Hand-over note: visit to a distributor of mobility aids

They sell and hire equipment to schools, stations and town halls without lifts, and repair it in their own workshop. They need a battery-powered tracked stair climber that carries a person seated in their own manual wheelchair, with one attendant walking along. Volume is 600 a year.

**On the stairs**
- 130 kg, chair and passenger together, on straight stairs up to 35 degrees.
- Risers to 190 mm, noses up to 330 mm apart along the slope. It should stand there without being held.
- At least 5.5 m/min climbing, and 500 steps on a charge.
- 12 V supply, 270 W.
- It stops and holds when the attendant lets go or the power fails. With a flat battery, one attendant must still get the passenger off the stairs.
- No single slip of hand or foot may release the passenger's support. Untrained people must not be able to drive it.

**On landings**
- The attendant rolls it with the passenger aboard and needs no more than 200 N at the grips to tip it.
- No more than 1,650 mm long and 700 mm wide; grips 750 to 1,000 mm above the floor.

**Chairs it must take**
- Back tubes 22 to 25 mm thick, 340 to 460 mm apart.
- Rear tyres 400 to 560 mm apart, middle to middle.

**Hire work**
- It comes apart without tools to go in an estate car. 60 kg in all, no piece above 40 kg.
- Indoor and covered outdoor stairs, with wet treads and dirt.
- Their test house will take it through ISO 7176-28.

We would build it in our own shop, which does sheet metal, welding and machining. Casting dies must stay simple, without high-pressure tooling, and two fitters do all the assembly.

# The design

**What 35 degrees asks of the drive**

I allow 53.5 kg for the machine, so 183.5 kg climbs, or 1,800 N. Along the slope that is 1,033 N. The tracks slide on their guides; at a friction of 0.25 this adds 1,475 × 0.25 = 369 N. On track wheels of 56.6 mm pitch radius the total is 1,402 N × 0.0566 m = 79 N m.

The chair loads its supports differently on the level and on the slope. I take the greater case for each: 1,140 N on the two wheel rests and 1,320 N on the two back clamps.

**Standing on the noses**

Chair and passenger have their centre about 145 mm behind the column's pivot and 715 mm above the floor. On 35 degrees the plumb line of the loaded machine meets the tracks about 301 mm ahead of the pivot, by estimate. With noses 330 mm apart, the lowest supporting nose can be as much as 330 mm behind the drive wheels. With 100 teeth on the track these would be at 611 mm and that nose at 281 mm; the plumb line, then at 295 mm, would fall 14 mm beyond it, and the machine would tip. Five more teeth bring the drive wheels to 666 mm, which leaves 336 − 301 = 35 mm. Whether that outlasts a hard stop, which shorting the motor makes harder, and the error in my estimate has to be worked out. The longer track adds weight ahead of the landing wheels and takes more room on landings. A more upright column would cost margin; a flatter one makes the machine longer. I set the column 41.5 degrees from the floor.

**Slide strips under the lower run**

Small road wheels would let the track sag wherever a nose falls between them, and each needs bearings. Instead the track's nylon-faced teeth slide on a 6 mm acetal strip under each side rail. The strip can wear 2 mm before a screw head shows. The track is rubber on steel cord, with an XH timing-belt section: 105 teeth at 22.225 mm, 50.8 mm wide. Its rear end climbs at 45 degrees to an idler 213 mm above the floor, so that it can mount the first riser. The idlers' axle slides 10 mm to tension both tracks, drawn by two M10 screws in a bent yoke.

**One motor, spur gears**

Two motors would have to be matched to keep the machine straight. One motor on a common output shaft does that by itself. A worm reducer at 60% efficiency would need 79 N m × 1.91 rad/s / 0.6 = 251 W at the motor shaft, or about 330 W from the battery, which breaks the 270 W limit. Three spur stages reach about 90%. They are 14:78, 13:66 and 12:64, together 151:1.

- **Torque:** the motor's 0.7 N m gives 95 N m at the tracks, and 132 N m at the 30 A limit, against the 79 needed.
- **Speed:** 2,750 rpm gives 18.2 rpm, or 6.5 m/min.
- **Last gear pair:** 132 N m on a 48 mm radius is 2.75 kN. On 19 mm of width at module 1.5, with a form factor of 2.5, the teeth bend at about 240 MPa, so the gears are case-hardened 16MnCr5.
- **Output shaft:** about 150 MPa of shear on the 16.5 mm left beneath the wheel's key seat, hence 42CrMo4. The track's pull also bends it; that and the key seat's notch have to be worked out.
- **Drive wheels:** if one track has all the grip, the key presses on its keyway with about 155 MPa. That is high for cast aluminium, and if it gave way on the stairs, nothing would hold that track. So the key sits in a hub of C45 steel. Four M6 screws clamp it to the wheel with about 9 kN each and grip 4 × 9 kN × 0.15 × 28 mm = 151 N m, against 132.

The motor lies crosswise behind the output shaft, between the rails.

**Stopping, holding and a flat battery**

Spur gears run backward, so a spring-applied brake sits on the motor shaft. Its 2 N m holds 302 N m at the tracks, against 58 N m of slope load. The brake and the main relay's coil are fed only through the hold-to-run rocker, so letting go cuts the motor and sets the brake whatever the controller does. A key switch keeps others from driving it.

Without power, a hand crank goes into the motor shaft's end while the other hand holds the brake's release. Uphill it takes 0.58 N m / 0.035 m = 17 N, but each turn moves the machine only 2.4 mm.

While the release is pulled, up to 1,033 N drives the machine downhill, and a hand that slips off the crank would let it run. So a second relay shorts the motor whenever the rocker is let go or the power fails. By its ratings the motor gives 0.034 N m an ampere, and with its lead it has about 0.11 ohm. The slope's 58 N m / 151 = 0.38 N m then drives 11 A, which takes 1.2 V or 36 rad/s: the machine creeps at about 0.8 m/min, with the crank turning almost six times a second, until the release is let go. At one turn a second the short adds 2 N at the crank.

**Landing wheels that step aside**

The tracks bear well ahead of the passenger, so rolling on the level needs wheels under the load. Fixed wheels would reach below the tracks there and strike every nose. Wheels latched by hand would make the attendant reach down under a passenger. So each wheel hangs on a swinging link, held down by a gravity pawl. From 5 degrees of tilt the pawl hangs clear, and the noses lift the wheel.

Tipped, each wheel carries (1,800 + 183) / 2 = 992 N. The heel passes 992 × 65 / 48 = 1.34 kN to the pawl, over 4 × 8 mm, or 42 MPa. The wheels stand outside the rails and roll them outward, so folded cross members tie the rails. I estimate 238 MPa in the rear one, which is why they are S355.

**Taking the chair, and not letting it go**

With a fixed sloping column the attendant would have to lift the chair onto it. This column pivots 56 degrees to just past upright, where its own weight holds it while the chair is backed on. The chair's wheels go on two tube rests and its back tubes into two hooked clamps. The clamps slide on crossbars and rise 320 mm in 20 mm steps. Two 9.5 mm pins hold that height: 1,230 N along the column on two 4 mm rails is 16 MPa.

Lowered, the column rests on a lock bar, and two sprung teeth snap under it. A pedal opens them, but a rod blocks the pedal until a hand lever behind the column lifts it: two separate actions. A pull of 250 N at the grips puts 250 × 1,020 / 207 = 1.23 kN on the teeth. A switch keeps the drive dead unless a tooth is home.

**Making 600 a year**

- **Castings:** rails, gear case, clamps and track wheels are A356 from gravity dies. One casting serves drive wheels and idlers, 2,400 a year, with its tooth grooves left as cast; the drive wheels are bored out for their steel hubs.
- **Sheet:** column, battery pack, boxes and brackets are laser-cut and folded. The column is a 2 mm channel, closed by a welded back over most of its length.
- **Round pieces:** turned or sawn from bar and tube.
- **Moulded pieces:** tracks, rollers, headrest and hook caps have their own moulds.

Motor, brake, batteries, bearings, switches and landing wheels are bought.

**Leads, assembly and service**

The battery lead runs from a screwed plug at the pack's front, over the gear case and back through a clip to a sealed switch box under the pivot. The motor lead has its own clip on the other side. A five-core lead goes up inside the column and unplugs at the box.

The gearbox is built on the bench, where the drive wheels also get their hubs. The right rail, pivot frame, tray and left rail close round it. Idlers and drive wheels follow, then the tracks from the side while the axle is slack, then flanges, rollers and landing wheels. To change a track, the fitter lifts the column off, slackens the axle and takes off that side's landing wheel link, roller and two flanges.

For transport, two rubber straps free the battery pack, and the raised column lifts off its pivot shaft.

**Check against the brief**

- 130 kg on 35 degrees: met for torque, 95 N m against 79. The friction is to be tested.
- Standing unheld with noses 330 mm apart: to be tested at 35 degrees, where 336 − 301 = 35 mm are left by estimate. If that is too little, the column must lie flatter, for which 126 mm of length and 130 mm of grip height remain.
- 190 mm risers: to be tested. The nose meets the idler only 23 mm below its centre; if the lugs slip there, it must sit higher.
- Speed: met, 6.5 m/min against 5.5.
- 500 steps: to be tested. They take 25.5 minutes at about 19.5 A, or 8.3 Ah from a 20 Ah battery.
- 12 V, 270 W: met in steady climbing, about 235 W at full load. While starting, the motor may draw up to its 30 A limit, or 360 W. That stays open: the distributor must say whether 270 W covers starting. If so, the controller's limit must drop to about 21 A, which still gives 90 N m.
- Holding: met, 302 N m against 58, five times the slope load.
- Flat battery: to be tested, and slow, at 140 turns for each 330 mm. Cranking takes both hands, so at 35 degrees with noses 330 mm apart nobody is left to steady the machine if the 35 mm don't prove enough.
- No release by a single slip: met at the column's latch. Missed while the passenger is leaned back or set upright, when only the attendant's hands hold the column: a gas strut that locks when the grips are let go must hold it, and its place, force and toolless release have to be worked out. To be tested at the clamps, where one pulled plunger frees one of the two hooks. Met at the brake's hand release, though it is a single lever: when a hand slips off the crank, the shorted motor lets the machine only creep, at 0.8 m/min. The plungers need a thumb catch unless one hook holds the chair. Neither this catch nor the strut is in the model below yet, and both hold up its release.
- Key: met, the drive is dead without it.
- Tipping force: about 183 N by estimate. It would be 160 N with 100 teeth and no steel hubs; these and the longer track add 14 N m / 0.612 m = 23 N. To be tested: at 58 kg, spread alike, it would be 198 N, and above 200 N the landing wheels must move forward.
- Size: met, 1,524 × 636 mm against 1,650 × 700, grips at 880 mm, between 750 and 1,000.
- Chairs: back tubes met, since the clamps' saddles take them from about 270 to 495 mm apart, against 340 to 460, and the hooks' 19 mm gap keeps in tubes of 22 to 25 mm. Tyres met up to 40 mm wide: the rests are clear of the arm from 360 to 624 mm. Passengers bring their own chairs, and 35 mm tyres are common; with the arm bent 84 degrees instead of 87, a tyre wider than 25 mm would touch it at 400 mm. The track runs about 3 mm inside the arm.
- Mass: to be weighed. I allow 53.5 kg as base 31, column 14 and pack 8.5, but the pieces may add up to 58 kg, which leaves 2 kg for the gas strut. Even with all the excess in it, the base, the heaviest piece, has 31 + 4.5 = 35.5 kg against 40.
- Taking apart without tools: open until the gas strut comes off by hand too; the rest does. Base and column, each about 1.1 m long, go in an estate car with its seats folded.
- Wet and dirt, ISO 7176-28: to be tested.
- Production: the dies need no high pressure, though the clamps' has a side core. That two fitters can assemble 600 a year isn't shown; their hours for each machine have to be worked out.

One more weak spot remains. Leaning the passenger back takes about 250 N at the grips, by estimate. The gas strut's place and force must be chosen to lower this.

design.py (build123d, millimetres) builds the pieces and their assembly, and ends with product, the parts list, where each made piece names the folder of its shop programs. Its other words: bodies: what moves as one, the first standing still; joins: how the copies of a body hold; joints: a tree, each at 0 in the pose drawn; stops: copies that meet at the end of a range; couples: gears, screws, belts and cables; followers: pushed along until they touch; rolls: how it runs on the floor; springs: their two ends; cables: drawn only; order: each copy with the way it comes from, and how far; show: about six seconds of the product at work; along: threaded on before the wire is fixed; bends: pressed aside as the other moves; carries: the load of its use; yearly: how many are made in a year; spec: the ratings, loads, sizes and flows of such a product; drives: what moves each axis; tools: tool points with their payload. Part 1 of 5:

FILE: design.py
"""Tracked wheelchair stair climber, 130 kg: crawler base, column and battery pack."""

import functools
import math

from build123d import *


SIDES = (-1, 1)

# Tracks: XH timing section, 919 XH 200, with lugs on its back
TOOTH_PITCH, TRACK_TEETH, TRACK_LUGS, WHEEL_TEETH = 22.225, 105, 63, 16
TOOTH_ROOT, TOOTH_TIP = 1.4, 7.75  # inside the pitch line
TOOTH_ROOT_W, TOOTH_TIP_W = 12.6, 7.9
LUG_ROOT, LUG_SIDE, LUG_TIP, LUG_CREST = 7, 12, 18, 7  # outside the pitch line
TRACK_W, LUG_FULL_W, TRACK_Y = 50.8, 38, 123.5
CORD_D, CORD_W, FACING_T, FACING_W = 1.2, 44, 0.8, 48
PITCH_R = WHEEL_TEETH * TOOTH_PITCH / math.tau

# Side view of the base, as (x, z)
DRIVE = (666.5, PITCH_R + LUG_TIP)
PIVOT = (0, 196)
BEND, BEND_R = (-140, 105), 80
RAMP_ANGLE, RAMP = 45, 176
CREST_X, CREST_R = 160, 300  # the guide's shallow inverted V
LOCK_BAR, CATCH, BAIL = (-200, 248), (-167, 310), (-196, 286)
STUD, LINK, AUX_D = (-80, 53), 65, 94
RAMP_BOLT, COLUMN_STOP_R, RAISE = (-217, 131), 36, 56  # raised, the column leans past its balance onto the stops
TIE_OFFSET = 31

# Side rails
LINER_T, LINER_W, LINER_WEAR, LINER_NOSE = 6, 46, 2, (10, 30)  # narrower than the track's facing; it wears so far before a screw's head shows; length and angle of its turned-up ends
GUIDE = TOOTH_TIP + LINER_T  # the rail's underside, above the pitch line
FOOT_END_X, PAD_END_X, FOOT_RAMP, FOOT_IN_Y, FOOT_SLOPE, SHELF_T = 610.5, 601.5, 112, 96, 0.18, 5.2
SKIRT_IN_Y, SKIRT_Y, SKIRT_H, SKIRT_TOE = 151.5, 156, 14, (36, 7)  # the skirt ends 6.75 above a stair nose that lies between two lugs
WEB_IN_Y, WEB_Y, RAMP_PLATE_Y, PAD_Y, PAD_T = 121, 128, 86, 90, 8
BOSS_Y, STUD_BOSS_Y, STUD_BOSS_D = 157, 89, 30  # both ends are faced
FRAME_BOLT_Z, LEG_BOLT_X, MEMBER_X, MEMBER_SCREW_Y, FRONT_BOLT_Y = 60, 91, (-16, 162, 348), 127, 148
LINER_SCREW_X, LINER_SCREW_RAMP, LINER_SCREW_Y = (-110, 40, 220, 390, 535.5), (30, 95), 108
STOCK, DRAFT = 1, 1.5
NEST_PLAY, SCREWED_PLAY = 0.5, 0.3  # a side, for bends and coat, where a folded piece goes into or over another; less where screws draw its flanges tight

# Frame
PLATE_T, PLATE_Y = 5, 74
LEG_Y = PLATE_Y + PLATE_T
CROSS_BAR_D, PIVOT_D, PIVOT_END_D, AXLE_D = 16, 20, 16, 12
MEMBER_T, MEMBER_W, MEMBER_Z, MEMBER_BEND_R = 3, 30, 44, 5
YOKE_W, YOKE_BACK, YOKE_RISE, YOKE_SCREW_Y, AXLE_END_Y = 30, 55, 9, 66, 151
ROLLER_D, ROLLER_FOOT_Y, ROLLER_END_Y = 74, LEG_Y + PLATE_T + 0.3, 133
ROLLER_WEB = TRACK_Y - ROLLER_FOOT_Y

# Track wheels; z runs outward from the inner face
WHEEL_Y, WHEEL_W, WHEEL_RIM_D, WHEEL_RIM_T = 92, 58.5, 116, 5
DISH, FLANGE_D, FLANGE_BORE, FLANGE_T, FLANGE_PCD = 7, 116, 44, 1.5, 62
DRIVE_HUB, IDLER_HUB, IDLER_BEARINGS, IDLER_RELIEF = 48, 42, (3, 30), 2  # the idler's rim stands back from the yoke
HUB_D, HUB_FLANGE, HUB_SEAT, HUB_PCD = 32, (70, 6), 40, 56  # the drive wheels' steel hubs; the flange's diameter and thickness
OUTPUT_D, OUTPUT_END_Y, WHEEL_KEY_Y = 20.01, 149.5, 116  # 20 k6

# Auxiliary wheels
LINK_T, STUB_D, AUX_Y, AUX_W = 8, 16, 180, 30
LINK_PIN_D, LINK_SPIGOT_D, LINK_SQUARE, LINK_PLAY, LINK_SWING = 20, 18, 15, 0.5, 22  # the end play lies in the pin's turned length
PIN_SQUARE = LINK_SQUARE - 0.1  # the pin's square slips into the heel's with zinc on both
PEG, PEG_D, PEG_Y, HEEL_PEG_R = (-124, 52.4), 12, 143, 30
FINGER, FINGER_W = (-128, 70), 12  # where the link's heel bears on the pawl
PAWL_L, PAWL_LAP, PAWL_LIP, PAWL_PIN_D, PAWL_SHOULDER, PAWL_SHIM = 110, 4, 6, 10, 10, 1

# Gearbox; x runs from the output to the motor, z from the joint toward the cover
STAGES = ((1, 14, 78, 0.3), (1.25, 13, 66, 0.3), (1.5, 12, 64, 0.4))  # module, pinion, wheel, shift
SLOW_X = STAGES[2][0] * (STAGES[2][1] + STAGES[2][2]) / 2
FAST_X = SLOW_X + STAGES[1][0] * (STAGES[1][1] + STAGES[1][2]) / 2
MOTOR_X = FAST_X + STAGES[0][0] * (STAGES[0][1] + STAGES[0][2]) / 2
RATIO = math.prod(wheel / pinion for _, pinion, wheel, _ in STAGES)
BACKLASH = 0.1
GEAR_Z = ((-24, -16), (-15, -3), (-2, 17))
BEARING_Z = (-25, 19)  # the inner faces of the layshafts' bearings
SMALL_SEAT, LARGE_SEAT, IDLER_SEAT = 28.01, 42.01, 27.98  # 28 H7 and 42 H7, in which the outer rings slide; 28 N7 where they turn
IDLER_SLEEVE_D = 27.8  # slips through the idler's seat with its zinc on
END_FLOAT = 0.5  # behind the cover's bearings
CASE_Y, CASE_TILT, CASE_R, CASE_MOTOR_R, CASE_WALL, JOINT_RIB = 57, 3, 55, 47, 4, (1.2, 3)
CASE_EDGE_R, NOSE_BLEND_R, LUG_END_R = 4, 2.5, 5
HOUSING_BACK, COVER_BACK = -37, PAD_Y - CASE_Y
GASKET_FREE, GASKET_T = 0.5, 0.4  # as cut, and squeezed
NOSE_END, NOSE_R, NOSE_EAR = -(CASE_Y + PAD_Y - PLATE_T), 30, 37
CASE_SCREWS = [(x, s * y) for x, y in ((-38, 43), (100, 52), (186, 37)) for s in SIDES]
CASE_DOWELS = ((18, -56), (135, 50))
CASE_POSTS, POST_L = [(78, s * 20) for s in SIDES], 21
FIT_HOLE, FIT_SHANK, FIT_DEPTH, FIT_SLOT = 9.02, 12.5, 5.5, 0.5  # DIN 609 fit bolts M8, shank 9, in reamed holes; a rail's second hole is so much longer each way
MOTOR_D, MOTOR_L, MOTOR_CAP_D, MOTOR_CAP_L, MOTOR_PILOT = 92, 108, 76, 44, 40
MOTOR_SCREWS = [(a * 25.5, b * 25.5) for a in SIDES for b in SIDES]
BRAKE_D, BRAKE_L, BRAKE_PCD = 70, 32, 58
STIRRUP_Z, STIRRUP_R, STIRRUP_PIN, STIRRUP_REACH, STIRRUP_SWING = 14, 37, 4, 95, 8  # the brake's hand release
CRANK_HEX, CRANK_D, CRANK_SHANK, CRANK_THROW, CRANK_GRIP = 6, 8, 90, 35, (14, 55)  # the grip passes 40 above a floor and 27 above a stair nose

# Battery pack, its tray and the switch box
THIN, TRAY_T = 1.2, 1.5
PACK_X, PACK_W, PACK_TOP, LID_SKIRT = (55.5, 391), 87, 180, 28
PACK_Z = MEMBER_Z + TRAY_T
CELL, PAD, BUFFER = (157, 83, 125), (260, 16, 10), (15, 20)  # the pack takes batteries that are 2 longer and 1.5 wider
LID_LEG, LID_LEG_SCREW = (23, 82), (381, 140)  # its width and its lower end
LID_SCREW_X, LID_SCREW_Y, HANDLE_X = (66, 380), 25, (143, 293)
SOCKET_Z, FUSE_Z, CELL_STOP_Z, PACK_SCREW_Y = 157, 112, 75, 24
TRAY_Y, TRAY_TOP, HOOP_X, STRAP_X, HOOP_SCREW_Z = 48, 78, 66, 352, (57, 70)
STRAP_T, STRAP_W, STRAP_RING, STRAP_SCREW_Z, STRAP_HOOK_Z = 2, 20, (30, 18, 2.5), 57, 72  # the rings' width, height and wire
CLIP_SCREW, CLIP_LOOP, LEAD_D = (200, 62), (5.5, 12), 9  # the loop lies so far out from the tray and up from the screw
BOX_X, BOX_Y, BOX_TOP, GLAND_Y, GLAND_Z, BOX_SOCKET_X = (-64, 20), 71, 114, 57, 85, -42
BOX_SCREW_Y, BOX_LID_SCREW_Y, BOX_LID_SCREW_Z, BOX_LID_LIP, REAR_GLAND_Y = 35, 44, 103, 17, 30
SEAL_W, SEAL_R, SEAL_FREE, SEAL_T = 8, (1, 3), 4, 2.7  # the lid's foam seal, as cut and squeezed
BOARD, BOARD_HOLES, BOARD_LIFT, BOARD_T = (76, 130), (66, 120), 8, 1.6
BOARD_TERMINAL, TERMINAL_PITCH, BOARD_CONTROL, BOARD_LATCH, BOARD_BRAKE, BOARD_PICKUP = (-12, 53.5), 9.52, (-31.5, 0), (-31.5, -16), (-31.5, 44), (-31.5, 30)

# Column; u runs up it from the pivot, w out of its front
LEAN = 41.5
COLUMN_Y, COLUMN_T, FRONT_W, BACK_W, COLUMN_U = 72, 2, 24, -8, (68, 1012)
TOE_U, TOE_TIP, TOE_HOLE = 56, (-22, 36), (-10, 52)
CHEEK_T, CHEEK_U, BACK_T, BACK_U = 3, 417, 1.5, (225, 940)
CHEEK_Y = COLUMN_Y - COLUMN_T - CHEEK_T
JAW_Y = CHEEK_Y - PLATE_T
TUBE_D, TUBE_WALL, ARM_WALL = 22, 2, 3
HANDLEBAR, GRIP_Y, GRIP_L = (1020, 11), 80, 107
ARM_ROOT, ARM_ELBOW, ARM_STRAIGHT, ARM_R, ARM_BEND = (54, 6), (-179, 129), 112, 50, 87
REST_Y, FERRULE_Y = (156, 312), 273
FOOT_SCREWS, CONTROL_SCREWS = ((109, 9), (198, 9)), ((939, 9), (985, 9))
FOOT_GLAND, TOP_HOLE_U = (114, 44), 1008
CONTROL_X, CONTROL_Z, CONTROL_H, CONTROL_HOLE = (-767, -688), 816, 50, (-742, 826)
CRANK_U, CRANK_CLIP_U, CRANK_LIFT = 295, (330, 365), 7.5
TAPE_U, TAPE_W, HEADREST_U, HEADREST_H = (779, 1002), 52, 852, 100

# Latch
HOOK_PLATE_Y, PEDAL_ARM_Y, CATCH_BOLT_Y, CATCH_SWING, BAIL_SWING = 20, 26, 45, 14, 20
LATCH_PLAY, TOOTH_PAST, HORN_PAST = 0.8, 7, 9  # the play takes up cutting and welding; tooth and horn reach so far past their bars' middles
TOOTH_DRAW = 4  # degrees by which the tooth hooks, so that the load draws it in
SWITCH_OUT, SWITCH_STROKE, SWITCH_BRACKET = 18, 3, (2, 28)  # from the tooth to the bracket; the bracket's thickness and width
BAIL_Y, BAIL_D, BAIL_BEND_R, BAIL_TOP = 58, 8, 12, (-250, 335)
CATCH_SPRING_U, CATCH_TAB_W, BRACKET_W = 160, -36, -4.5
LEVER_PIVOT, LEVER_WIRE_U, LEVER_SWING, LEVER_BACK_W = (830, -17.5), 885, 25, -29
WIRE_D, WIRE_HOLE, WIRE_TUBE, WIRE_TUBE_R, WIRE_TUBE_W = 1.5, 2.5, (6, 1.5), 12, 16  # the release wire, and the tube in which it runs

# Height rails, carriage and clamps
RAIL_T, RAIL_W, RAIL_MID_W, RAIL_BOLT_U, RAIL_LIFT = 4, 28, 11, (305, 791), 4
HOLE_U, HOLE_PITCH, HOLE_COUNT = 352, 20, 19
CARRIAGE_U, CARRIAGE_Y, CARRIAGE_T, CARRIAGE_BACK_W = (578, 696), 83.5, 6, -38
PIN_U, GIB_SCREW_U, GIB_W, GIB, BELT_BOLT = HOLE_U + 12 * HOLE_PITCH, (602, 660), -11, (15, 10), (680, -27)
BAR_ROOT, BAR_SWEEP, BAR_AF, SOCKET_L, BAR_END = (677, 10), 13, 22, 30, 195
CLAMP_AT, CLAMP_HUB, CLAMP_HUB_D, CLAMP_FACE, BARREL_D = 103, (-37, 12), 43, -34, 20
PIN_HOUSE, PIN_BORE, PIN_NOSE, PIN_NOSE_D, PIN_COLLAR, PIN_TRAVEL, PIN_STEM = 42, 36, 10, 9.5, 12, 10, 64
HOOK_T, HOOK_W, HOOK_SLEEVE_D, HOOK_L, HOOK_TIP, HOOK_BEND, HOOK_CAP_T = 5, 18, 16, 92, 50, 105, 3
HOOK_STOP_D, HOOK_STOP_R, HOOK_PLAY = 6, 24, 0.25
HOOK_OVER = math.degrees(math.asin((HOOK_SLEEVE_D - HOOK_STOP_D) / 2 / HOOK_STOP_R))
HOOK_SWING = 180 + 2 * HOOK_OVER
PLUNGER = (32, HOOK_SLEEVE_D / 2 + HOOK_T + HOOK_PLAY + PIN_NOSE_D / 2)  # forward and outward of the hook's pivot

PITCH = {3: 0.5, 4: 0.7, 5: 0.8, 6: 1, 8: 1.25, 10: 1.5, 12: 1.75}
CLEARANCE = {3: 3.4, 4: 4.5, 5: 5.5, 6: 6.6, 8: 9, 10: 11, 12: 13}
CLINCH = {4: (5.4, 7.9, 2), 5: (6.4, 8.7, 2), 6: (8.7, 11, 4)}  # hole, body, height
UP = (Align.CENTER, Align.CENTER, Align.MIN)
DOWN = (Align.CENTER, Align.CENTER, Align.MAX)


# ---------------------------------------------------------------- places in the side view

def polar(centre, radius, angle):
    return (centre[0] + radius * math.cos(math.radians(angle)), centre[1] + radius * math.sin(math.radians(angle)))


def bearing_to(a, b):
    return math.degrees(math.atan2(b[1] - a[1], b[0] - a[0]))


def slanted(origin, angle, along, across):
    """A point so far along a line at that angle, and so far to its left."""
    return polar(polar(origin, along, angle), across, angle + 90)


def ramp(along, above):
    """A point up the ramp from the end of the bend, above the track's pitch line."""
    return slanted(BEND, 180 - RAMP_ANGLE, along, BEND_R - above)


def uw(u, w):
    """A point of the latched column."""
    return slanted(PIVOT, 180 - LEAN, u, -w)


def in_column(point):
    distance, angle = math.dist(point, PIVOT), 180 - LEAN - bearing_to(PIVOT, point)
    return polar((0, 0), distance, angle)


def guide_z(x):
    """The height of the rail's underside."""
    level = BEND[1] - BEND_R
    return GUIDE + level - max(x - CREST_X, 0) * (level - LUG_TIP) / (DRIVE[0] - CREST_X)


def on_case(x, y):
    return slanted(DRIVE, 180 - CASE_TILT, x, y)


IDLER = ramp(RAMP, PITCH_R)
TIE_BAR = ramp(RAMP + TIE_OFFSET, PITCH_R)
LINK_ANGLE = 180 + math.degrees(math.asin((STUD[1] - AUX_D / 2) / LINK))
AUX, PAWL = polar(STUD, LINK, LINK_ANGLE), (FINGER[0], FINGER[1] + PAWL_L)
HOOK_STOP = polar((0, 0), HOOK_STOP_R, HOOK_OVER)  # forward, outward
PIVOT_SLOT = PIVOT_D / 2 + 0.15
COLUMN_STOP = polar(PIVOT, COLUMN_STOP_R, -LEAN - RAISE + math.degrees(math.asin((PIVOT_SLOT - 6.5) / COLUMN_STOP_R)))
BAIL_WIRE_U, BAIL_WIRE_W = in_column(BAIL_TOP)


# ---------------------------------------------------------------- sketches and features

def outline(*corners):
    """A face through corners (x, y), or (x, y, radius) where one is rounded."""
    points, ends, arcs = [Vector(*c[:2]) for c in corners], [], []
    for k, corner in enumerate(corners):
        here, radius = points[k], corner[2] if len(corner) > 2 else 0
        back, on = (points[k - 1] - here).normalized(), (points[(k + 1) % len(points)] - here).normalized()
        half = math.radians(back.get_angle(on)) / 2
        reach = radius / math.tan(half) if radius else 0
        ends.append((here + back * reach, here + on * reach))
        arcs.append(radius and Edge.make_three_point_arc(ends[k][0], here + (back + on).normalized() * (radius / math.sin(half) - radius), ends[k][1]))
    edges = []
    for k, arc in enumerate(arcs):
        if (ends[k][0] - ends[k - 1][1]).length > 1e-6:
            edges.append(Edge.make_line(ends[k - 1][1], ends[k][0]))
        if arc:
            edges.append(arc)
    face = Face(Wire(edges))
    return face if face.normal_at().Z > 0 else -face


def strip(thickness, radius, *path):
    """The section of a bent sheet that lies to the left of the path; a third value is that bend's own inside radius."""
    ways = [bearing_to(a, b) for a, b in zip(path, path[1:])]
    face, back = [], []
    for point, before, after in zip(path, [ways[0], *ways], [*ways, ways[-1]]):
        turn, inside = (after - before + 180) % 360 - 180, point[2] if len(point) > 2 else radius
        radii = (0, 0) if turn == 0 else (inside + thickness, inside) if turn > 0 else (inside, inside + thickness)
        face.append((*point[:2], radii[0]))
        back.append((*polar(point, thickness / math.cos(math.radians(turn / 2)), before + turn / 2 + 90), radii[1]))
    return outline(*face, *back[::-1])


def runs(circles):
    """The heading of a band from each circle (x, y, r) to the next, anticlockwise; it passes a negative r on its outside."""
    return [bearing_to(a, b) - math.degrees(math.asin((b[2] - a[2]) / math.dist(a[:2], b[:2]))) for a, b in zip(circles, [*circles[1:], circles[0]])]


def hull(*circles):
    """The face inside a band round the circles."""
    ways, edges = runs(circles), []
    for k, circle in enumerate(circles):
        before, after, following = ways[k - 1], ways[k], circles[(k + 1) % len(circles)]
        rim = [polar(circle, circle[2], way - 90) for way in (before, before + (after - before) % 360 / 2, after)]
        edges += [Edge.make_three_point_arc(*rim), Edge.make_line(rim[2], polar(following, following[2], after - 90))]
    return Face(Wire(edges))


def stepped(*steps, start=0, edge=0.5):
    """The half section of a shaft along z from its steps (diameter, length), with a lead-in on every shoulder."""
    radii, z, points = [0, *(d / 2 for d, _ in steps), 0], start, [(0, start)]
    for k, (d, length) in enumerate(steps, 1):
        low, high = (min(edge, max(d / 2 - radii[k + way], 0) / 3, length / 3) for way in (-1, 1))
        points += [(d / 2 - low, z), (d / 2, z + low)] if low else [(d / 2, z)]
        z += length
        points += [(d / 2, z - high), (d / 2 - high, z)] if high else [(d / 2, z)]
    return Plane.XZ * outline(*points, (0, z))


def half_section(*corners):
    return Plane.XZ * outline(*corners)


def gear_outline(module, teeth, shift):
    """Involute teeth of 20 degrees, one of them on +x."""
    pressure, pitch = math.radians(20), module * teeth / 2
    base, tip, root = pitch * math.cos(pressure), pitch + module * (1 + shift), pitch - module * (1.25 - shift)
    half = (module * (math.pi / 2 + 2 * shift * math.tan(pressure)) - BACKLASH) / (2 * pitch) + math.tan(pressure) - pressure
    foot = max(base, root)

    def flank(radius, side, tooth):
        roll = math.acos(min(base / radius, 1))
        return polar((0, 0), radius, 360 * tooth / teeth + side * math.degrees(half - math.tan(roll) + roll))

    edges = []
    for k in range(teeth):
        radii = (foot, (2 * foot + tip) / 3, tip)
        edges += [Edge.make_three_point_arc(*(flank(r, side, k) for r in radii)) for side in SIDES]
        edges += [Edge.make_line(flank(root, side, k), flank(foot, side, k)) for side in SIDES if foot > root]
        edges += [Edge.make_line(flank(tip, -1, k), flank(tip, 1, k)), Edge.make_line(flank(root, 1, k), flank(root, -1, k + 1))]
    return Face(Wire(edges))


class Turned(BasePartObject):
    """A solid of revolution about z through corners (r, z)."""

    def __init__(self, *corners, mode=Mode.ADD):
        super().__init__(Solid.revolve(half_section(*corners), 360, Axis.Z), mode=mode)


class TappedHole(Turned):
    """A blind thread that runs down from z = 0, with the tap drill's run-on and point."""

    def __init__(self, size, depth):
        core, end = (size - PITCH[size]) / 2, -depth - 2 * PITCH[size]
        super().__init__((0, 0), (size / 2, 0), (size / 2, -depth), (core, -depth), (core, end), (0, end - 0.6 * core), mode=Mode.SUBTRACT)


class DowelHole(Turned):
    """A blind reamed hole that runs down from z = 0, with the drill's run-on and point."""

    def __init__(self, diameter, depth):
        pilot = round(diameter) / 2 - 0.1
        super().__init__((0, 0), (diameter / 2, 0), (diameter / 2, -depth), (pilot, -depth), (pilot, -depth - 0.5), (0, -depth - 0.5 - 0.6 * pilot), mode=Mode.SUBTRACT)


class Bore(Turned):
    """A flat-bottomed hole that runs down from z = 0, with a lead-in at its mouth."""

    def __init__(self, diameter, depth, lead=0):
        mouth = [(diameter / 2 + lead, 0), (diameter / 2, -lead)] if lead else [(diameter / 2, 0)]
        super().__init__((0, 0), *mouth, (diameter / 2, -depth), (0, -depth), mode=Mode.SUBTRACT)


class Through(Cylinder):
    """A hole through everything along z."""

    def __init__(self, diameter):
        super().__init__(diameter / 2, 2000, mode=Mode.SUBTRACT)


class Boss(Turned):
    """A cast boss from its root at z to its free end, where it has that diameter and its edge that radius."""

    def __init__(self, diameter, root, end, edge=0):
        flare = abs(end - root) * math.tan(math.radians(DRAFT))
        super().__init__((0, root), (diameter / 2 + flare, root), (diameter / 2, end, edge), (0, end))


class Groove(Turned):
    """A groove round a shaft, from z upward."""

    def __init__(self, diameter, z, width):
        super().__init__((diameter / 2, z), (diameter, z), (diameter, z + width), (diameter / 2, z + width), mode=Mode.SUBTRACT)


class KeySeat(BasePartObject):
    """A seat for a DIN 6885 A key on the +x side of a shaft along z."""

    def __init__(self, width, length, floor):
        slot = outline(*((x * length / 2, y * width / 2, width / 2) for x, y in ((-1, -1), (1, -1), (1, 1), (-1, 1))))
        super().__init__(Solid.extrude(Plane.ZY * slot, (10, 0, 0)).moved(Location((floor, 0, 0))), mode=Mode.SUBTRACT)


def facing(origin, way):
    return Plane(origin, z_dir=way)


def across(x, z):
    """The place of a hole along y."""
    return Plane((x, 0, z), x_dir=(1, 0, 0), z_dir=(0, 1, 0))


def ring(outside, bore, length, edge=0):
    with BuildPart() as part:
        revolve(stepped((outside, length), edge=edge), Axis.Z)
        Through(bore)
    return part.part


def u_section(thickness, half_width, floor, top, radius=None):
    """A channel's section: outside half width, its web's outer face, and where its flanges end."""
    way = 1 if top > floor else -1
    return strip(thickness, radius or thickness, (-way * half_width, top), (-way * half_width, floor), (way * half_width, floor), (way * half_width, top))


# ---------------------------------------------------------------- tracks and track wheels

TRACK_CIRCLES = [(*DRIVE, PITCH_R), (*PIVOT, -ROLLER_D / 2 - LUG_TIP), (*IDLER, PITCH_R), (*BEND, BEND_R), (CREST_X, BEND[1] - BEND_R - CREST_R, -CREST_R)]


@functools.cache
def track_path():
    """The pitch line as (length, start or an arc's centre, heading, radius), from where it meets the drive wheel; a straight has no radius."""
    ways, path = runs(TRACK_CIRCLES), []
    for k, circle in enumerate(TRACK_CIRCLES):
        following, radius = TRACK_CIRCLES[(k + 1) % len(TRACK_CIRCLES)], circle[2]
        wrap = (math.copysign(1, radius) * (ways[k] - ways[k - 1])) % 360
        leave, arrive = polar(circle, radius, ways[k] - 90), polar(following, following[2], ways[k] - 90)
        path += [(math.radians(wrap) * abs(radius), circle[:2], ways[k - 1], radius), (math.dist(leave, arrive), leave, ways[k], 0)]
    return path


TRACK_LENGTH = sum(run[0] for run in track_path())
FIRST_TOOTH = math.radians((90 - CASE_TILT + 180 - track_path()[0][2]) % (360 / WHEEL_TEETH)) * PITCH_R
FIRST_LUG = math.radians(-track_path()[0][2] % 360) * PITCH_R


def on_track(distance, out):
    """The point so far along the pitch line, and so far outside it."""
    distance %= TRACK_LENGTH
    for length, start, way, radius in track_path():
        if distance <= length + 1e-9:
            return polar(start, radius + out, way - 90 + math.degrees(distance / radius)) if radius else slanted(start, way, distance, -out)
        distance -= length


def track_lugs(height):
    pitch, edges = TRACK_LENGTH / TRACK_LUGS, []
    for k in range(TRACK_LUGS):
        at = FIRST_LUG + k * pitch
        edges.append(Edge.make_line(on_track(at - LUG_CREST / 2, height), on_track(at + LUG_CREST / 2, height)))
        edges.append(Edge.make_three_point_arc(on_track(at + LUG_CREST / 2, height), on_track(at + pitch / 2, LUG_ROOT), on_track(at + pitch - LUG_CREST / 2, height)))
    return Face(Wire(edges))


def track_teeth(skin=0, bridged=False):
    """The face inside the teeth, or inside the rubber under a skin of that thickness; bridged, it runs straight across the teeth's roots."""
    pitch, root, tip = TRACK_LENGTH / TRACK_TEETH, TOOTH_ROOT_W / 2 - 0.7 * skin, TOOTH_TIP_W / 2 - 0.7 * skin
    tooth = ((-root, TOOTH_ROOT), (-tip, TOOTH_TIP), (tip, TOOTH_TIP), (root, TOOTH_ROOT))
    return outline(*(on_track(FIRST_TOOTH + k * pitch + along, skin - depth) for k in range(TRACK_TEETH) for along, depth in tooth[::3 if bridged else 1]))


def track_band(out):
    """The face inside a line that runs so far outside the pitch line."""
    edges, at = [], 0
    for length, _, _, radius in track_path():
        start, middle, end = (on_track(at + share * length, out) for share in (0, 0.5, 1))
        edges.append(Edge.make_three_point_arc(start, middle, end) if radius else Edge.make_line(start, end))
        at += length
    return Face(Wire(edges))


def make_track_cord():
    with BuildPart() as cord:
        extrude(track_band(CORD_D / 2), CORD_W / 2, both=True)
        extrude(track_teeth(FACING_T, bridged=True), CORD_W, both=True, mode=Mode.SUBTRACT)
    return cord.part


def make_track_facing():
    """The nylon fabric on which the teeth slide and the cord is wound; the rubber covers its cut edges"""
    with BuildPart() as facing:
        extrude(track_teeth(FACING_T), FACING_W / 2, both=True)
        extrude(track_teeth(), TRACK_W, both=True, mode=Mode.SUBTRACT)
    return facing.part


@functools.cache
def track_moulding():
    with BuildPart() as track:
        sections = ((-TRACK_W, LUG_SIDE), (-LUG_FULL_W, LUG_TIP), (LUG_FULL_W, LUG_TIP), (TRACK_W, LUG_SIDE))
        loft([Pos(Z=width / 2) * track_lugs(height) for width, height in sections], ruled=True)
        extrude(track_teeth(), TRACK_W, both=True, mode=Mode.SUBTRACT)
    return track.part


def make_track():
    with BuildPart() as track:
        add(track_moulding())
        extrude(track_teeth(FACING_T), FACING_W / 2, both=True, mode=Mode.SUBTRACT)
        add(make_track_cord(), mode=Mode.SUBTRACT)
    return track.part


def idler_phase():
    """The angle of a track tooth on the idler."""
    pitch, before = TRACK_LENGTH / TRACK_TEETH, sum(run[0] for run in track_path()[:4])
    return bearing_to(IDLER, on_track(FIRST_TOOTH + (math.ceil((before - FIRST_TOOTH) / pitch) + 3) * pitch, 0))


@functools.cache
def wheel_casting():
    """One casting serves drive wheels and idlers; its XH grooves stay as cast."""
    top, floor, groove_r, pocket = WHEEL_W + STOCK, WHEEL_W - DISH + STOCK, 48, 39
    with BuildPart() as casting:
        Turned((8, -STOCK), (18.5, -STOCK), (20, pocket, 5), (39.5, pocket, 3), (41, -STOCK), (WHEEL_RIM_D / 2, -STOCK), (WHEEL_RIM_D / 2 - 0.2, WHEEL_RIM_T),
               (PITCH_R + 0.5, WHEEL_RIM_T), (PITCH_R - 0.5, top), (44.5, top), (39.5, floor), (9.2, floor))
        grooves = [Pos(Z=z) * outline((groove_r - ease, -4.2 - ease / 2), (58, -7.9 - ease), (58, 7.9 + ease), (groove_r - ease, 4.2 + ease / 2)) for z, ease in ((WHEEL_RIM_T, 0), (top, 0.9))]
        for k in range(WHEEL_TEETH):
            loft([Rot(Z=360 * k / WHEEL_TEETH) * groove for groove in grooves], ruled=True, mode=Mode.SUBTRACT)
    return casting.part


def wheel_profile(hub):
    """What the lathe leaves of the casting, from the bore outward."""
    tip, floor = PITCH_R - TOOTH_ROOT, WHEEL_W - DISH
    return [(0, 0), (WHEEL_RIM_D, 0), (WHEEL_RIM_D, WHEEL_RIM_T + 0.2), (tip, WHEEL_RIM_T + 0.2), (tip, WHEEL_W), (45.5, WHEEL_W), (40.5, floor), (20, floor), (20, hub), (0, hub)]


def track_wheel(hub):
    with BuildPart() as wheel:
        add(wheel_casting())
        Turned(*wheel_profile(hub), mode=Mode.INTERSECT)
        with PolarLocations(FLANGE_PCD / 2, 4):
            Through(5)
    return wheel.part


def make_drive_wheel():
    """Its cast hub is bored away for the steel one, which is screwed on from inside"""
    seat = HUB_FLANGE[0] / 2 + 0.5
    with BuildPart() as wheel:
        add(track_wheel(DRIVE_HUB))
        Turned((0, -1), (seat, -1), (seat, HUB_SEAT), (0, HUB_SEAT), mode=Mode.SUBTRACT)
        Through(HUB_D + 0.03)
        with PolarLocations(HUB_PCD / 2, 4, 45):
            Through(6)
    return wheel.part


def make_drive_hub():
    """Takes the key's pressure; z = 0 on the wheel's inner face"""
    with BuildPart() as hub:
        revolve(stepped((HUB_D, HUB_SEAT - HUB_FLANGE[1]), HUB_FLANGE, (HUB_D, DRIVE_HUB - HUB_SEAT)), Axis.Z)
        Through(OUTPUT_D + 0.02)
        Box(12.8, 6, 2 * WHEEL_W, align=(Align.MIN, Align.CENTER, Align.CENTER), mode=Mode.SUBTRACT)  # DIN 6885 keyway 6
        with PolarLocations(HUB_PCD / 2, 4, 45):
            Through(CLEARANCE[6])
    return hub.part


def make_idler_wheel():
    with BuildPart() as wheel:
        add(track_wheel(IDLER_HUB))
        Turned((30, 0), (WHEEL_RIM_D, 0), (WHEEL_RIM_D, IDLER_RELIEF), (30, IDLER_RELIEF), mode=Mode.SUBTRACT)
        Through(22)
        with Locations((0, 0, IDLER_HUB)):
            Bore(IDLER_SEAT, IDLER_HUB - IDLER_BEARINGS[0], 0.5)  # seat of two 6001
        with Locations((0, 0, IDLER_BEARINGS[1] + 8)):
            Cylinder(29.4 / 2, 1.5, align=UP, mode=Mode.SUBTRACT)  # DIN 472 groove
    return wheel.part


def flange_section(inside, outside):
    return Plane.XZ * strip(FLANGE_T, 3, (inside, 0), (38.5, 0), (44, DISH), (outside, DISH))


def make_wheel_flange():
    with BuildPart() as flange:
        revolve(flange_section(FLANGE_BORE / 2, FLANGE_D / 2), Axis.Z)
        with PolarLocations(FLANGE_PCD / 2, 4):
            Through(CLEARANCE[5])
    return flange.part


def make_roller():
    """A nylon cup with its web in the middle; z runs outward from the pivot leg."""
    inner, outer, hub, web, wall = ROLLER_WEB - TRACK_W / 2, ROLLER_WEB + TRACK_W / 2, ROLLER_END_Y - 0.3 - ROLLER_FOOT_Y, ROLLER_WEB, 3
    rim, bore = ROLLER_D / 2, PIVOT_D / 2 + 0.15
    with BuildPart() as roller:
        Turned((bore + 0.35, 0), (bore + wall - 0.2, 0), (bore + wall + 0.2, web - wall / 2, 1.5), (rim - wall - 0.1, web - wall / 2, 1.5), (rim - wall + 0.2, inner), (rim - 0.3, inner), (rim, web),
               (rim - 0.3, outer), (rim - wall + 0.2, outer), (rim - wall - 0.1, web + wall / 2, 1.5), (bore + wall + 0.1, web + wall / 2, 1.5), (bore + wall - 0.1, hub), (bore + 0.1, hub), (bore, web))
    return roller.part


def make_roller_sleeve():
    return ring(PIVOT_D, PIVOT_END_D + 0.1, ROLLER_END_Y - LEG_Y - PLATE_T, 0.5)


# ---------------------------------------------------------------- side rails; x forward, y up, z outward

# The web thickens outward where it dips under the motor, to carry the gearbox
WEB_INSIDE = [(-330, LEG_Y - STOCK), (-207, LEG_Y - STOCK), (-170, WEB_IN_Y), (220, WEB_IN_Y), (435, 141), (551.5, 141), (568.5, PAD_Y - STOCK), (615.5, PAD_Y - STOCK)]
WEB_OUTSIDE = [(-330, RAMP_PLATE_Y), (-209, RAMP_PLATE_Y, 12), (-173, WEB_Y, 20), (220, WEB_Y, 200), (435, 154, 200), (558.5, 154, 6), (575.5, PAD_Y + PAD_T, 4), (615.5, PAD_Y + PAD_T)]
WEB_BLENDS = [(-330, CREST_X, 5), (CREST_X, 392, 4), (392, 560.5, 0), (560.5, 615.5, 3)]  # from x to x, and the radius between the foot and the web's outer face
WEB_EDGE_R, FOOT_EDGE_R, HUMP_TOP = 2.5, 3, 90


def along_guide(section):
    """A section (outward, up) drawn along the guide: ramp, bend, level run and front run."""
    level = guide_z(0)
    rear, crest = (Pos(x, level) * (Plane.ZY * section) for x in (BEND[0], CREST_X))
    hinge = Axis((*BEND, 0), (0, 0, -1))
    up_ramp = Vector(*polar((0, 0), FOOT_RAMP, 180 - RAMP_ANGLE))
    return Solid.revolve(rear, RAMP_ANGLE, hinge).fuse(Solid.extrude(rear.rotate(hinge, RAMP_ANGLE), up_ramp), Solid.extrude(rear, (CREST_X - BEND[0], 0, 0)),
                                                      Solid.extrude(crest, (FOOT_END_X - CREST_X, guide_z(FOOT_END_X) - level, 0)))


def guide_line(above=0, past=0):
    """The rail's underside in the side view, from the top of the ramp forward."""
    radius = BEND_R - GUIDE - above
    corner = (BEND[0] - radius * math.tan(math.radians(RAMP_ANGLE / 2)), guide_z(0) + above, radius)
    return [ramp(FOOT_RAMP + past, GUIDE + above), corner, (CREST_X, guide_z(CREST_X) + above), (FOOT_END_X + past, guide_z(FOOT_END_X + past) + above)]


def below_guide(above=0):
    line = guide_line(above, past=10)
    return outline(*line, (line[-1][0], -100), (line[0][0] - 100, -100), (line[0][0] - 100, line[0][1] - 100))


def inboard(shift=0):
    """All that lies on the inner side of the web."""
    return Solid.extrude(Plane.XZ.offset(200) * outline(*((x, y + shift) for x, y in WEB_INSIDE), (615.5, 0), (-330, 0)), (0, 600, 0))


def inner_blend(start, end):
    """The blend between the shelf and the web's inner face, from one place (x, outward) to the next."""
    (x0, y0), (x1, y1), reach = start, end, 6
    low, high = (guide_z(x) + SHELF_T - 0.1 for x in (x0, x1))
    face, toe = y0 + 0.1, y0 - reach
    section = outline((y0 + 1, low - 3), (toe, low - 3), (toe, low), (face, low, 5), (face, low + reach), (y0 + 1, low + reach))
    return Solid.extrude(Pos(x0, 0) * (Plane.ZY * section), (x1 - x0, high - low, y1 - y0))


def outer_edges(part):
    """The edges that bound the upright faces on a rail's outer side."""
    faces = [face for face in part.faces() if abs(face.normal_at().Y) < 1e-6 and face.normal_at().Z > 0.1]
    return [edge for face in faces for edge in face.edges() if sum(edge in other.edges() for other in faces) == 1]


@functools.cache
def rail_casting():
    under = [(SKIRT_IN_Y, -2.5 * STOCK), (SKIRT_IN_Y, -SKIRT_H + 0.2), (SKIRT_Y, -SKIRT_H)]
    draft = 1.5 * STOCK / (SKIRT_IN_Y - 70)
    wedge = outline((70, -STOCK), *under, (SKIRT_Y, 3, FOOT_EDGE_R), (70, 3 + (SKIRT_Y - 70) * FOOT_SLOPE))
    shelf = outline((FOOT_IN_Y, -STOCK - draft * (FOOT_IN_Y - 70)), under[0], (SKIRT_IN_Y, SHELF_T + 0.8), (FOOT_IN_Y, SHELF_T - 0.7))
    toe = outline((FOOT_END_X - SKIRT_TOE[0], guide_z(FOOT_END_X) - SKIRT_H), (FOOT_END_X + 1, guide_z(FOOT_END_X) - SKIRT_H - 2), (FOOT_END_X + 1, guide_z(FOOT_END_X) - SKIRT_H + SKIRT_TOE[1]))
    hump = [(STUD[0] + 26, 76, 20), (STUD[0] + 12, HUMP_TOP, 14), (STUD[0] - 12, HUMP_TOP, 14), (STUD[0] - 26, 76, 20)]
    side = outline(ramp(FOOT_RAMP - 2, GUIDE + 0.5), *guide_line(0.5)[1:], (FOOT_END_X, guide_z(FOOT_END_X) + 7), (PAD_END_X, guide_z(FOOT_END_X) + 14, 10), (PAD_END_X, 114, 6), (553.5, 114, 6), (547.5, 62, 15), (435, 62, 200), (330, 80, 200), (220, 84, 200),
                   (80, 86, 20), (52, 76, 40), *hump, (-150, 76, 30), (-176, 90, 14), (-203, 186, 20), ramp(RAMP + 20, PITCH_R + 21) + (18,), ramp(RAMP + 20, PITCH_R - 21) + (18,), ramp(FOOT_RAMP + 12, GUIDE + 20) + (6,))
    with BuildPart() as web:
        extrude(Pos(Z=LEG_Y - STOCK) * side, SKIRT_Y - LEG_Y + STOCK, taper=1)
        extrude(Plane.XZ * outline(*WEB_INSIDE, *WEB_OUTSIDE[::-1]), 300, both=True, mode=Mode.INTERSECT)
        fillet([edge for edge in outer_edges(web.part) if 0 < edge.center().X < CREST_X and edge.center().Y > STUD[1]], WEB_EDGE_R)
    stretches = []
    for start, end, radius in WEB_BLENDS:
        with BuildPart() as stretch:
            add([along_guide(wedge).cut(inboard()), web.part])
            with Locations(((start + end) / 2, 0)):
                Box(end - start, 600, 600, mode=Mode.INTERSECT)
            if radius:
                fillet([edge for edge in outer_edges(stretch.part) if edge.is_interior and edge.center().X > ramp(FOOT_RAMP, 0)[0] + 25], radius)
        stretches.append(stretch.part)
    with BuildPart() as bosses:
        with Locations(facing((*STUD, WEB_IN_Y + 0.5), (0, 1, 0))):
            Turned((0, 0), (STUD_BOSS_D / 2 - 1, 0), (STUD_BOSS_D / 2 - 1, HUMP_TOP - STUD[1] - 2, 9), (0, HUMP_TOP - STUD[1] - 2))  # the post that braces the stud's boss
        split(bisect_by=Plane.XY.offset(WEB_IN_Y + 2))
        with Locations(STUD):
            Boss(STUD_BOSS_D, WEB_IN_Y + 1, STUD_BOSS_Y - STOCK)
            Boss(STUD_BOSS_D, WEB_IN_Y, BOSS_Y + STOCK)
    with BuildPart() as rail:
        add(stretches)
        add(along_guide(shelf) & inboard())
        line = [(BEND[0], WEB_IN_Y), (CREST_X, WEB_IN_Y), *WEB_INSIDE[3:6]]
        add([inner_blend(start, end) for start, end in zip(line, line[1:])])
        add(bosses.part)
        extrude(Pos(Z=SKIRT_IN_Y - 1) * toe, SKIRT_Y - SKIRT_IN_Y + 2, taper=DRAFT, mode=Mode.SUBTRACT)
        for x, end, diameter in ((MEMBER_X[0], LEG_Y + PLATE_T, 17), (LEG_BOLT_X, LEG_Y + PLATE_T, 21), (MEMBER_X[1], LEG_Y, 17), (MEMBER_X[2], LEG_Y, 17)):
            with Locations((x, FRAME_BOLT_Z)):
                Boss(diameter, WEB_IN_Y + 1 if x < 220 else 140, end - STOCK)
        with Locations((MEMBER_X[2], FRAME_BOLT_Z)):
            Boss(14, 141, FRONT_BOLT_Y)
        with Locations(*((x, FRAME_BOLT_Z) for x in MEMBER_X[:2])):
            Turned((0, MEMBER_SCREW_Y), (5.8, MEMBER_SCREW_Y), (6.6, WEB_Y + 1), (0, WEB_Y + 1), mode=Mode.SUBTRACT)  # the seats of the members' screws
        with Locations(RAMP_BOLT):
            Turned((0, RAMP_PLATE_Y), (7.8, RAMP_PLATE_Y), (8.3, RAMP_PLATE_Y + 10), (0, RAMP_PLATE_Y + 10), mode=Mode.SUBTRACT)  # and of the ramp's
    return rail.part


def liner_screws():
    """Where the liner's screws enter the rail, and the way out of it."""
    slope = bearing_to(*guide_line()[2:])
    return [((x, guide_z(x)), -90 + slope * (x > CREST_X)) for x in LINER_SCREW_X] + [(ramp(along, GUIDE), -90 - RAMP_ANGLE) for along in LINER_SCREW_RAMP]


def make_right_rail():
    with BuildPart() as rail:
        add(rail_casting())
        extrude(below_guide(), SKIRT_IN_Y, mode=Mode.SUBTRACT)  # the guide face
        for x0, x1, face in ((-330, -190, LEG_Y), (STUD[0] - 20, STUD[0] + 20, STUD_BOSS_Y), (-40, 110, LEG_Y + PLATE_T), (140, 370, LEG_Y), (555.5, 615.5, PAD_Y)):
            with Locations(((x0 + x1) / 2, 150)):
                Box(x1 - x0, 300, face, align=UP, mode=Mode.SUBTRACT)
        with Locations(*((x, FRAME_BOLT_Z) for x in MEMBER_X)):
            Through(CLEARANCE[6])
        with Locations((LEG_BOLT_X, FRAME_BOLT_Z), RAMP_BOLT):
            Through(CLEARANCE[8])
        split(bisect_by=Plane.XY.offset(BOSS_Y), keep=Keep.BOTTOM)
        with Locations(on_case(*CASE_POSTS[0])):
            Through(FIT_HOLE)
        extrude(fit_slot(), PAD_Y + 2 * PAD_T, mode=Mode.SUBTRACT)
        with Locations(STUD):
            Through(LINK_PIN_D + 0.03)
        extrude(axle_slot(), 100, mode=Mode.SUBTRACT)
        for place, way in liner_screws():
            with Locations(facing((*place, LINER_SCREW_Y), (*polar((0, 0), 1, way), 0))):
                TappedHole(4, 7.5)
    return rail.part


def make_left_rail():
    with BuildPart() as rail:
        add(mirror(make_right_rail(), Plane.XY, mode=Mode.PRIVATE))
    return rail.part


def axle_slot():
    return hull((*ramp(RAMP - 7, PITCH_R), AXLE_D / 2 + 0.2), (*ramp(RAMP + 3, PITCH_R), AXLE_D / 2 + 0.2))


def fit_slot():
    """Holds the second fit bolt against the drive's torque, and lets its distance from the first stray"""
    x, y = CASE_POSTS[1]
    return hull(*((*on_case(x, y + s * FIT_SLOT), FIT_HOLE / 2) for s in SIDES))


LINER_SINK = 9 + 2 * LINER_WEAR


def liner(side):
    """The strip on which the track's teeth slide; its ends are turned up to gather them in"""
    top, corner, crest, front = guide_line(past=2)
    noses = [polar(end, LINER_NOSE[0], bearing_to(inner, end) + turn * LINER_NOSE[1]) for inner, end, turn in ((crest, front, 1), (corner, top, -1))]
    with BuildPart() as part:
        extrude(Pos(Z=side * TRACK_Y) * strip(LINER_T, 10, noses[0], front, (*crest, CREST_R), corner, top, noses[1]), LINER_W / 2, both=True)
        for place, way in liner_screws():
            with Locations(facing((*polar(place, LINER_T, way), side * LINER_SCREW_Y), (*polar((0, 0), 1, way), 0))):
                CounterSinkHole(CLEARANCE[4] / 2, LINER_SINK / 2, LINER_T + 1, 90)
    return part.part


def make_right_liner():
    return liner(1)


def make_left_liner():
    return liner(-1)


# ---------------------------------------------------------------- frame

def make_side_plate():
    with BuildPart() as plate:
        extrude(outline((21, 217, 20), (-16, 217, 12), (-32, 208, 12), (-183, 208, 8), (-183, 271, 6), (-224, 273, 10), (-256, 232, 12), ramp(RAMP + TIE_OFFSET + 13, PITCH_R + 17) + (10,),
                        ramp(RAMP + TIE_OFFSET + 13, PITCH_R - 17) + (10,), (-270, 178, 30), (-226, 115, 12), (-198, 115, 12), (-160, 165, 30), (-30, 173, 14), (-10, 146, 12), (21, 146, 14)), PLATE_T)
        with Locations(PIVOT):
            Through(PIVOT_END_D + 0.2)
        with Locations(LOCK_BAR, TIE_BAR, RAMP_BOLT, COLUMN_STOP):
            Through(8.4)
        with Locations(*SWITCH_SCREWS):
            Through(CLEARANCE[5])
        with Locations(PAWL):
            Through(8)  # M8
        extrude(axle_slot(), PLATE_T, mode=Mode.SUBTRACT)
    return plate.part


LEG_EYES = [(*PIVOT, 19), (MEMBER_X[0], FRAME_BOLT_Z, 14), (LEG_BOLT_X, FRAME_BOLT_Z, 14)]


def make_pivot_leg():
    rear, front = (eye[:2] for eye in LEG_EYES[1:])
    with BuildPart() as leg:
        extrude(hull(*LEG_EYES), PLATE_T)
        extrude(outline((12, 148, 8), (2, 76, 8), (64, 76, 8)), PLATE_T, mode=Mode.SUBTRACT)
        for place, diameter in ((PIVOT, PIVOT_END_D + 0.2), (rear, CLEARANCE[6]), (front, CLEARANCE[8]), (COLUMN_STOP, 8.4)):
            with Locations(place):
                Through(diameter)
    return leg.part


def tapped_bar(size, depth, *steps):
    """A shaft about z = 0 with a tapped hole in each end."""
    half = sum(length for _, length in steps) / 2
    with BuildPart() as bar:
        revolve(stepped(*steps, start=-half), Axis.Z)
        with Locations(*(facing((0, 0, s * half), (0, 0, s)) for s in SIDES)):
            TappedHole(size, depth)
    return bar.part


def make_cross_bar():
    return tapped_bar(8, 18, (CROSS_BAR_D, 2 * PLATE_Y))


def make_pivot_shaft():
    middle = JAW_Y - 0.6
    half = [(PIVOT_END_D, ROLLER_END_Y - 0.5 - PLATE_Y), (PIVOT_D, PLATE_Y - middle)]
    return tapped_bar(8, 18, *half, (25, 2 * middle), *half[::-1])


def make_rear_axle():
    with BuildPart() as axle:
        revolve(stepped((AXLE_D - 0.02, 2 * AXLE_END_Y), start=-AXLE_END_Y, edge=1.2), Axis.Z)
    return axle.part


def make_axle_tube():
    return tube(2 * PLATE_Y, 18, 2.5)


YOKE_Y = RAMP_PLATE_Y + NEST_PLAY + PLATE_T
IDLER_Y = WHEEL_Y + NEST_PLAY  # the axle's nuts draw the yoke's legs onto the rails, and the idlers into line with the drive wheels
COLLAR_L = IDLER_Y + IDLER_BEARINGS[0] - YOKE_Y


def make_axle_collar():
    return ring(16.5, AXLE_D + 0.1, COLLAR_L, 0.3)


def make_idler_spacer():
    return ring(16.5, AXLE_D + 0.1, IDLER_BEARINGS[1] - IDLER_BEARINGS[0] - 8, 0.3)


def make_idler_sleeve():
    return ring(IDLER_SLEEVE_D, 24, IDLER_BEARINGS[1] - IDLER_BEARINGS[0] - 8, 0.3)  # between the outer rings


def make_tension_yoke():
    """Also the rear carrying bar; z runs up the ramp from the axle."""
    side = [(YOKE_Y, -YOKE_W / 2), (YOKE_Y, YOKE_BACK), (50, YOKE_BACK), (22, YOKE_BACK + YOKE_RISE)]
    with BuildPart() as yoke:
        extrude(Plane.YZ * strip(PLATE_T, PLATE_T, *side, *((-y, z) for y, z in side[::-1])), YOKE_W / 2, both=True)
        extrude(Plane.XZ * outline((-YOKE_W / 2, 80), (-YOKE_W / 2, -YOKE_W / 2, 12), (YOKE_W / 2, -YOKE_W / 2, 12), (YOKE_W / 2, 80)), YOKE_Y, both=True, mode=Mode.INTERSECT)
        with Locations(across(0, 0)):
            Through(AXLE_D + 0.3)
        with Locations(*((0, s * YOKE_SCREW_Y) for s in SIDES)):
            Through(CLEARANCE[10])
    return yoke.part


def make_cross_member():
    """Ties the rails together, which the auxiliary wheels roll outward; z = 0 is its web's top face"""
    bolt = FRAME_BOLT_Z - MEMBER_Z
    with BuildPart() as member:
        extrude(Plane.YZ * u_section(MEMBER_T, LEG_Y, -MEMBER_T, bolt + 11, MEMBER_BEND_R), MEMBER_W / 2, both=True)
        with Locations(across(0, bolt)):
            Through(CLINCH[6][0])
        with Locations(*((0, s * BOX_SCREW_Y) for s in SIDES)):
            Through(CLEARANCE[5])
    return member.part

# ---------------------------------------------------------------- auxiliary wheels

# Each wheel's link swings freely with its pin, and a heel on the pin's inner end swings with it. On the level a long pawl hangs
# from the side plate onto the heel's finger, and the wheel bears the machine. From 5 degrees of tilt the pawl hangs clear, and each
# stair nose lifts the wheel out of its way; the nose of a 150 riser meets the tyre at 8 degrees. The pawl is home again at 1 degree.

PEG_R, PEG_WAY = math.dist(STUD, PEG), bearing_to(STUD, PEG) % 360
PEG_REST_Z = guide_z(PEG[0]) + 3 + (SKIRT_Y - PEG_Y) * FOOT_SLOPE + PEG_D / 2
LINK_DROP = 180 - PEG_WAY - math.degrees(math.asin((PEG_REST_Z - STUD[1]) / PEG_R))
HEEL_Y = STUD_BOSS_Y - LINK_PLAY - LINK_T
HEEL_PEG_REST_Z = guide_z(STUD[0]) + SHELF_T - 0.5 + PEG_D / 2
HEEL_PEG = polar((0, 0), HEEL_PEG_R, LINK_SWING + math.degrees(math.asin((HEEL_PEG_REST_Z - STUD[1]) / HEEL_PEG_R)))
SQUARE_L = LINK_T - 0.5
LINK_PIN_STEPS = [(LINK_PIN_D - 0.08, BOSS_Y - STUD_BOSS_Y + LINK_PLAY + SQUARE_L), (LINK_SPIGOT_D, LINK_T + 3)]
PAWL_TOE, PAWL_TOE_R, PAWL_EYE = (8, -PAWL_L - PAWL_LIP + 5), 5, PAWL_PIN_D + 0.1


def pawl_swing():
    """How far the pawl swings before its toe meets the pivot leg's rear edge."""
    way = runs(LEG_EYES)[0] + 90 - 360
    gap = math.dist(PAWL, PIVOT) * math.cos(math.radians(bearing_to(PAWL, PIVOT) - way)) - LEG_EYES[0][2] - PAWL_TOE_R
    return (way - math.degrees(math.acos(gap / math.hypot(*PAWL_TOE))) - bearing_to((0, 0), PAWL_TOE)) % 360


PAWL_SWING = pawl_swing()


def make_wheel_link():
    """In the side view."""
    with BuildPart() as link:
        extrude(hull((*STUD, 15), (*AUX, 15)), LINK_T)
        for place, diameter in ((STUD, LINK_SPIGOT_D), (AUX, STUB_D), (PEG, PEG_D)):
            with Locations(place):
                Through(diameter + 0.2)
    return link.part


def link_pin_blank():
    with BuildPart() as blank:
        revolve(stepped(*LINK_PIN_STEPS, start=-LINK_PIN_STEPS[0][1]), Axis.Z)
    return blank.part


def make_link_pin():
    """Turns in the rail, and drives the heel by its square; z = 0 on the link's inner face."""
    with BuildPart() as pin:
        add(link_pin_blank())
        with BuildSketch(Plane.XY.offset(STUD_BOSS_Y - LINK_PLAY - BOSS_Y)):
            Circle(LINK_PIN_D)
            Rectangle(PIN_SQUARE, PIN_SQUARE, mode=Mode.SUBTRACT)
        extrude(amount=-SQUARE_L, mode=Mode.SUBTRACT)
        with Locations(facing((0, 0, -LINK_PIN_STEPS[0][1]), (0, 0, -1))):
            TappedHole(8, 16)
        with Locations((0, 0, LINK_T + 3)):
            TappedHole(10, 17)
    return pin.part


def make_stub_axle():
    """z = 0 on the link's inner face."""
    shoulder = AUX_Y - BOSS_Y
    with BuildPart() as axle:
        revolve(stepped((STUB_D, shoulder), (AXLE_D - 0.05, AUX_W + 0.3), edge=0.8), Axis.Z)
        with Locations((0, 0, shoulder + AUX_W + 0.3)):
            TappedHole(6, 13)
    return axle.part


def make_link_peg():
    """Stops the link on the rail's foot: the link's peg while the wheel hangs, the heel's when it is lifted"""
    with BuildPart() as peg:
        Cylinder(PEG_D / 2, BOSS_Y + LINK_T - PEG_Y, align=UP)
    return peg.part


def make_link_heel():
    """In the side view, about the link's pin. Its neck dips, so that the pawl passes over it while it is lifted"""
    front, top, neck = FINGER[0] + PAWL_LAP / 2 - STUD[0], FINGER[1] - STUD[1], -8
    with BuildPart() as heel:
        extrude(outline((front, top), (front - FINGER_W, top, 2), (front - FINGER_W, neck - 12, 14), (0, -15), (0, 15), (front + 6, neck, 6), (front, neck, 3)), LINK_T)
        extrude(hull((0, 0, 16), (*HEEL_PEG, 12)), LINK_T)
        with BuildSketch():
            RectangleRounded(LINK_SQUARE, LINK_SQUARE, 1)
            with Locations(HEEL_PEG):
                Circle(PEG_D / 2 + 0.1)
        extrude(amount=LINK_T, mode=Mode.SUBTRACT)
    return heel.part


def make_wheel_pawl():
    """In the side view, about its pin. The load runs straight up through its foot; its weight lies 2 degrees forward, and lays its lip against the finger"""
    lap, foot, toe = PAWL_LAP / 2, -PAWL_L, PAWL_TOE[0] + PAWL_TOE_R
    rear = [(-5, 0), (-5, -50, 15), (-13, -64, 10), (-13, -80, 10), (-lap, -95, 15), (-lap, foot)]
    front = [(toe, foot - PAWL_LIP, PAWL_TOE_R), (toe, -98, 20), (17, -88, 20), (17, -66, 10), (6, -50, 15), (6, 0)]
    with BuildPart() as pawl:
        extrude(outline(*rear, (lap, foot), (lap, foot - PAWL_LIP, 1), *front), LINK_T)
        Cylinder(11, LINK_T, align=UP)
        Through(PAWL_EYE)
    return pawl.part


def coil(outside, wire, length):
    return ring(outside, outside - 2 * wire, length)


# ---------------------------------------------------------------- gearbox

def case_outline(inset=0):
    return hull((0, 0, CASE_R - inset), (MOTOR_X, 0, CASE_MOTOR_R - inset))


def nose_outline(inset=0):
    return hull((0, -NOSE_EAR, 10 - inset), (0, 0, NOSE_R - inset), (0, NOSE_EAR, 10 - inset), (0, 0, NOSE_R - inset))
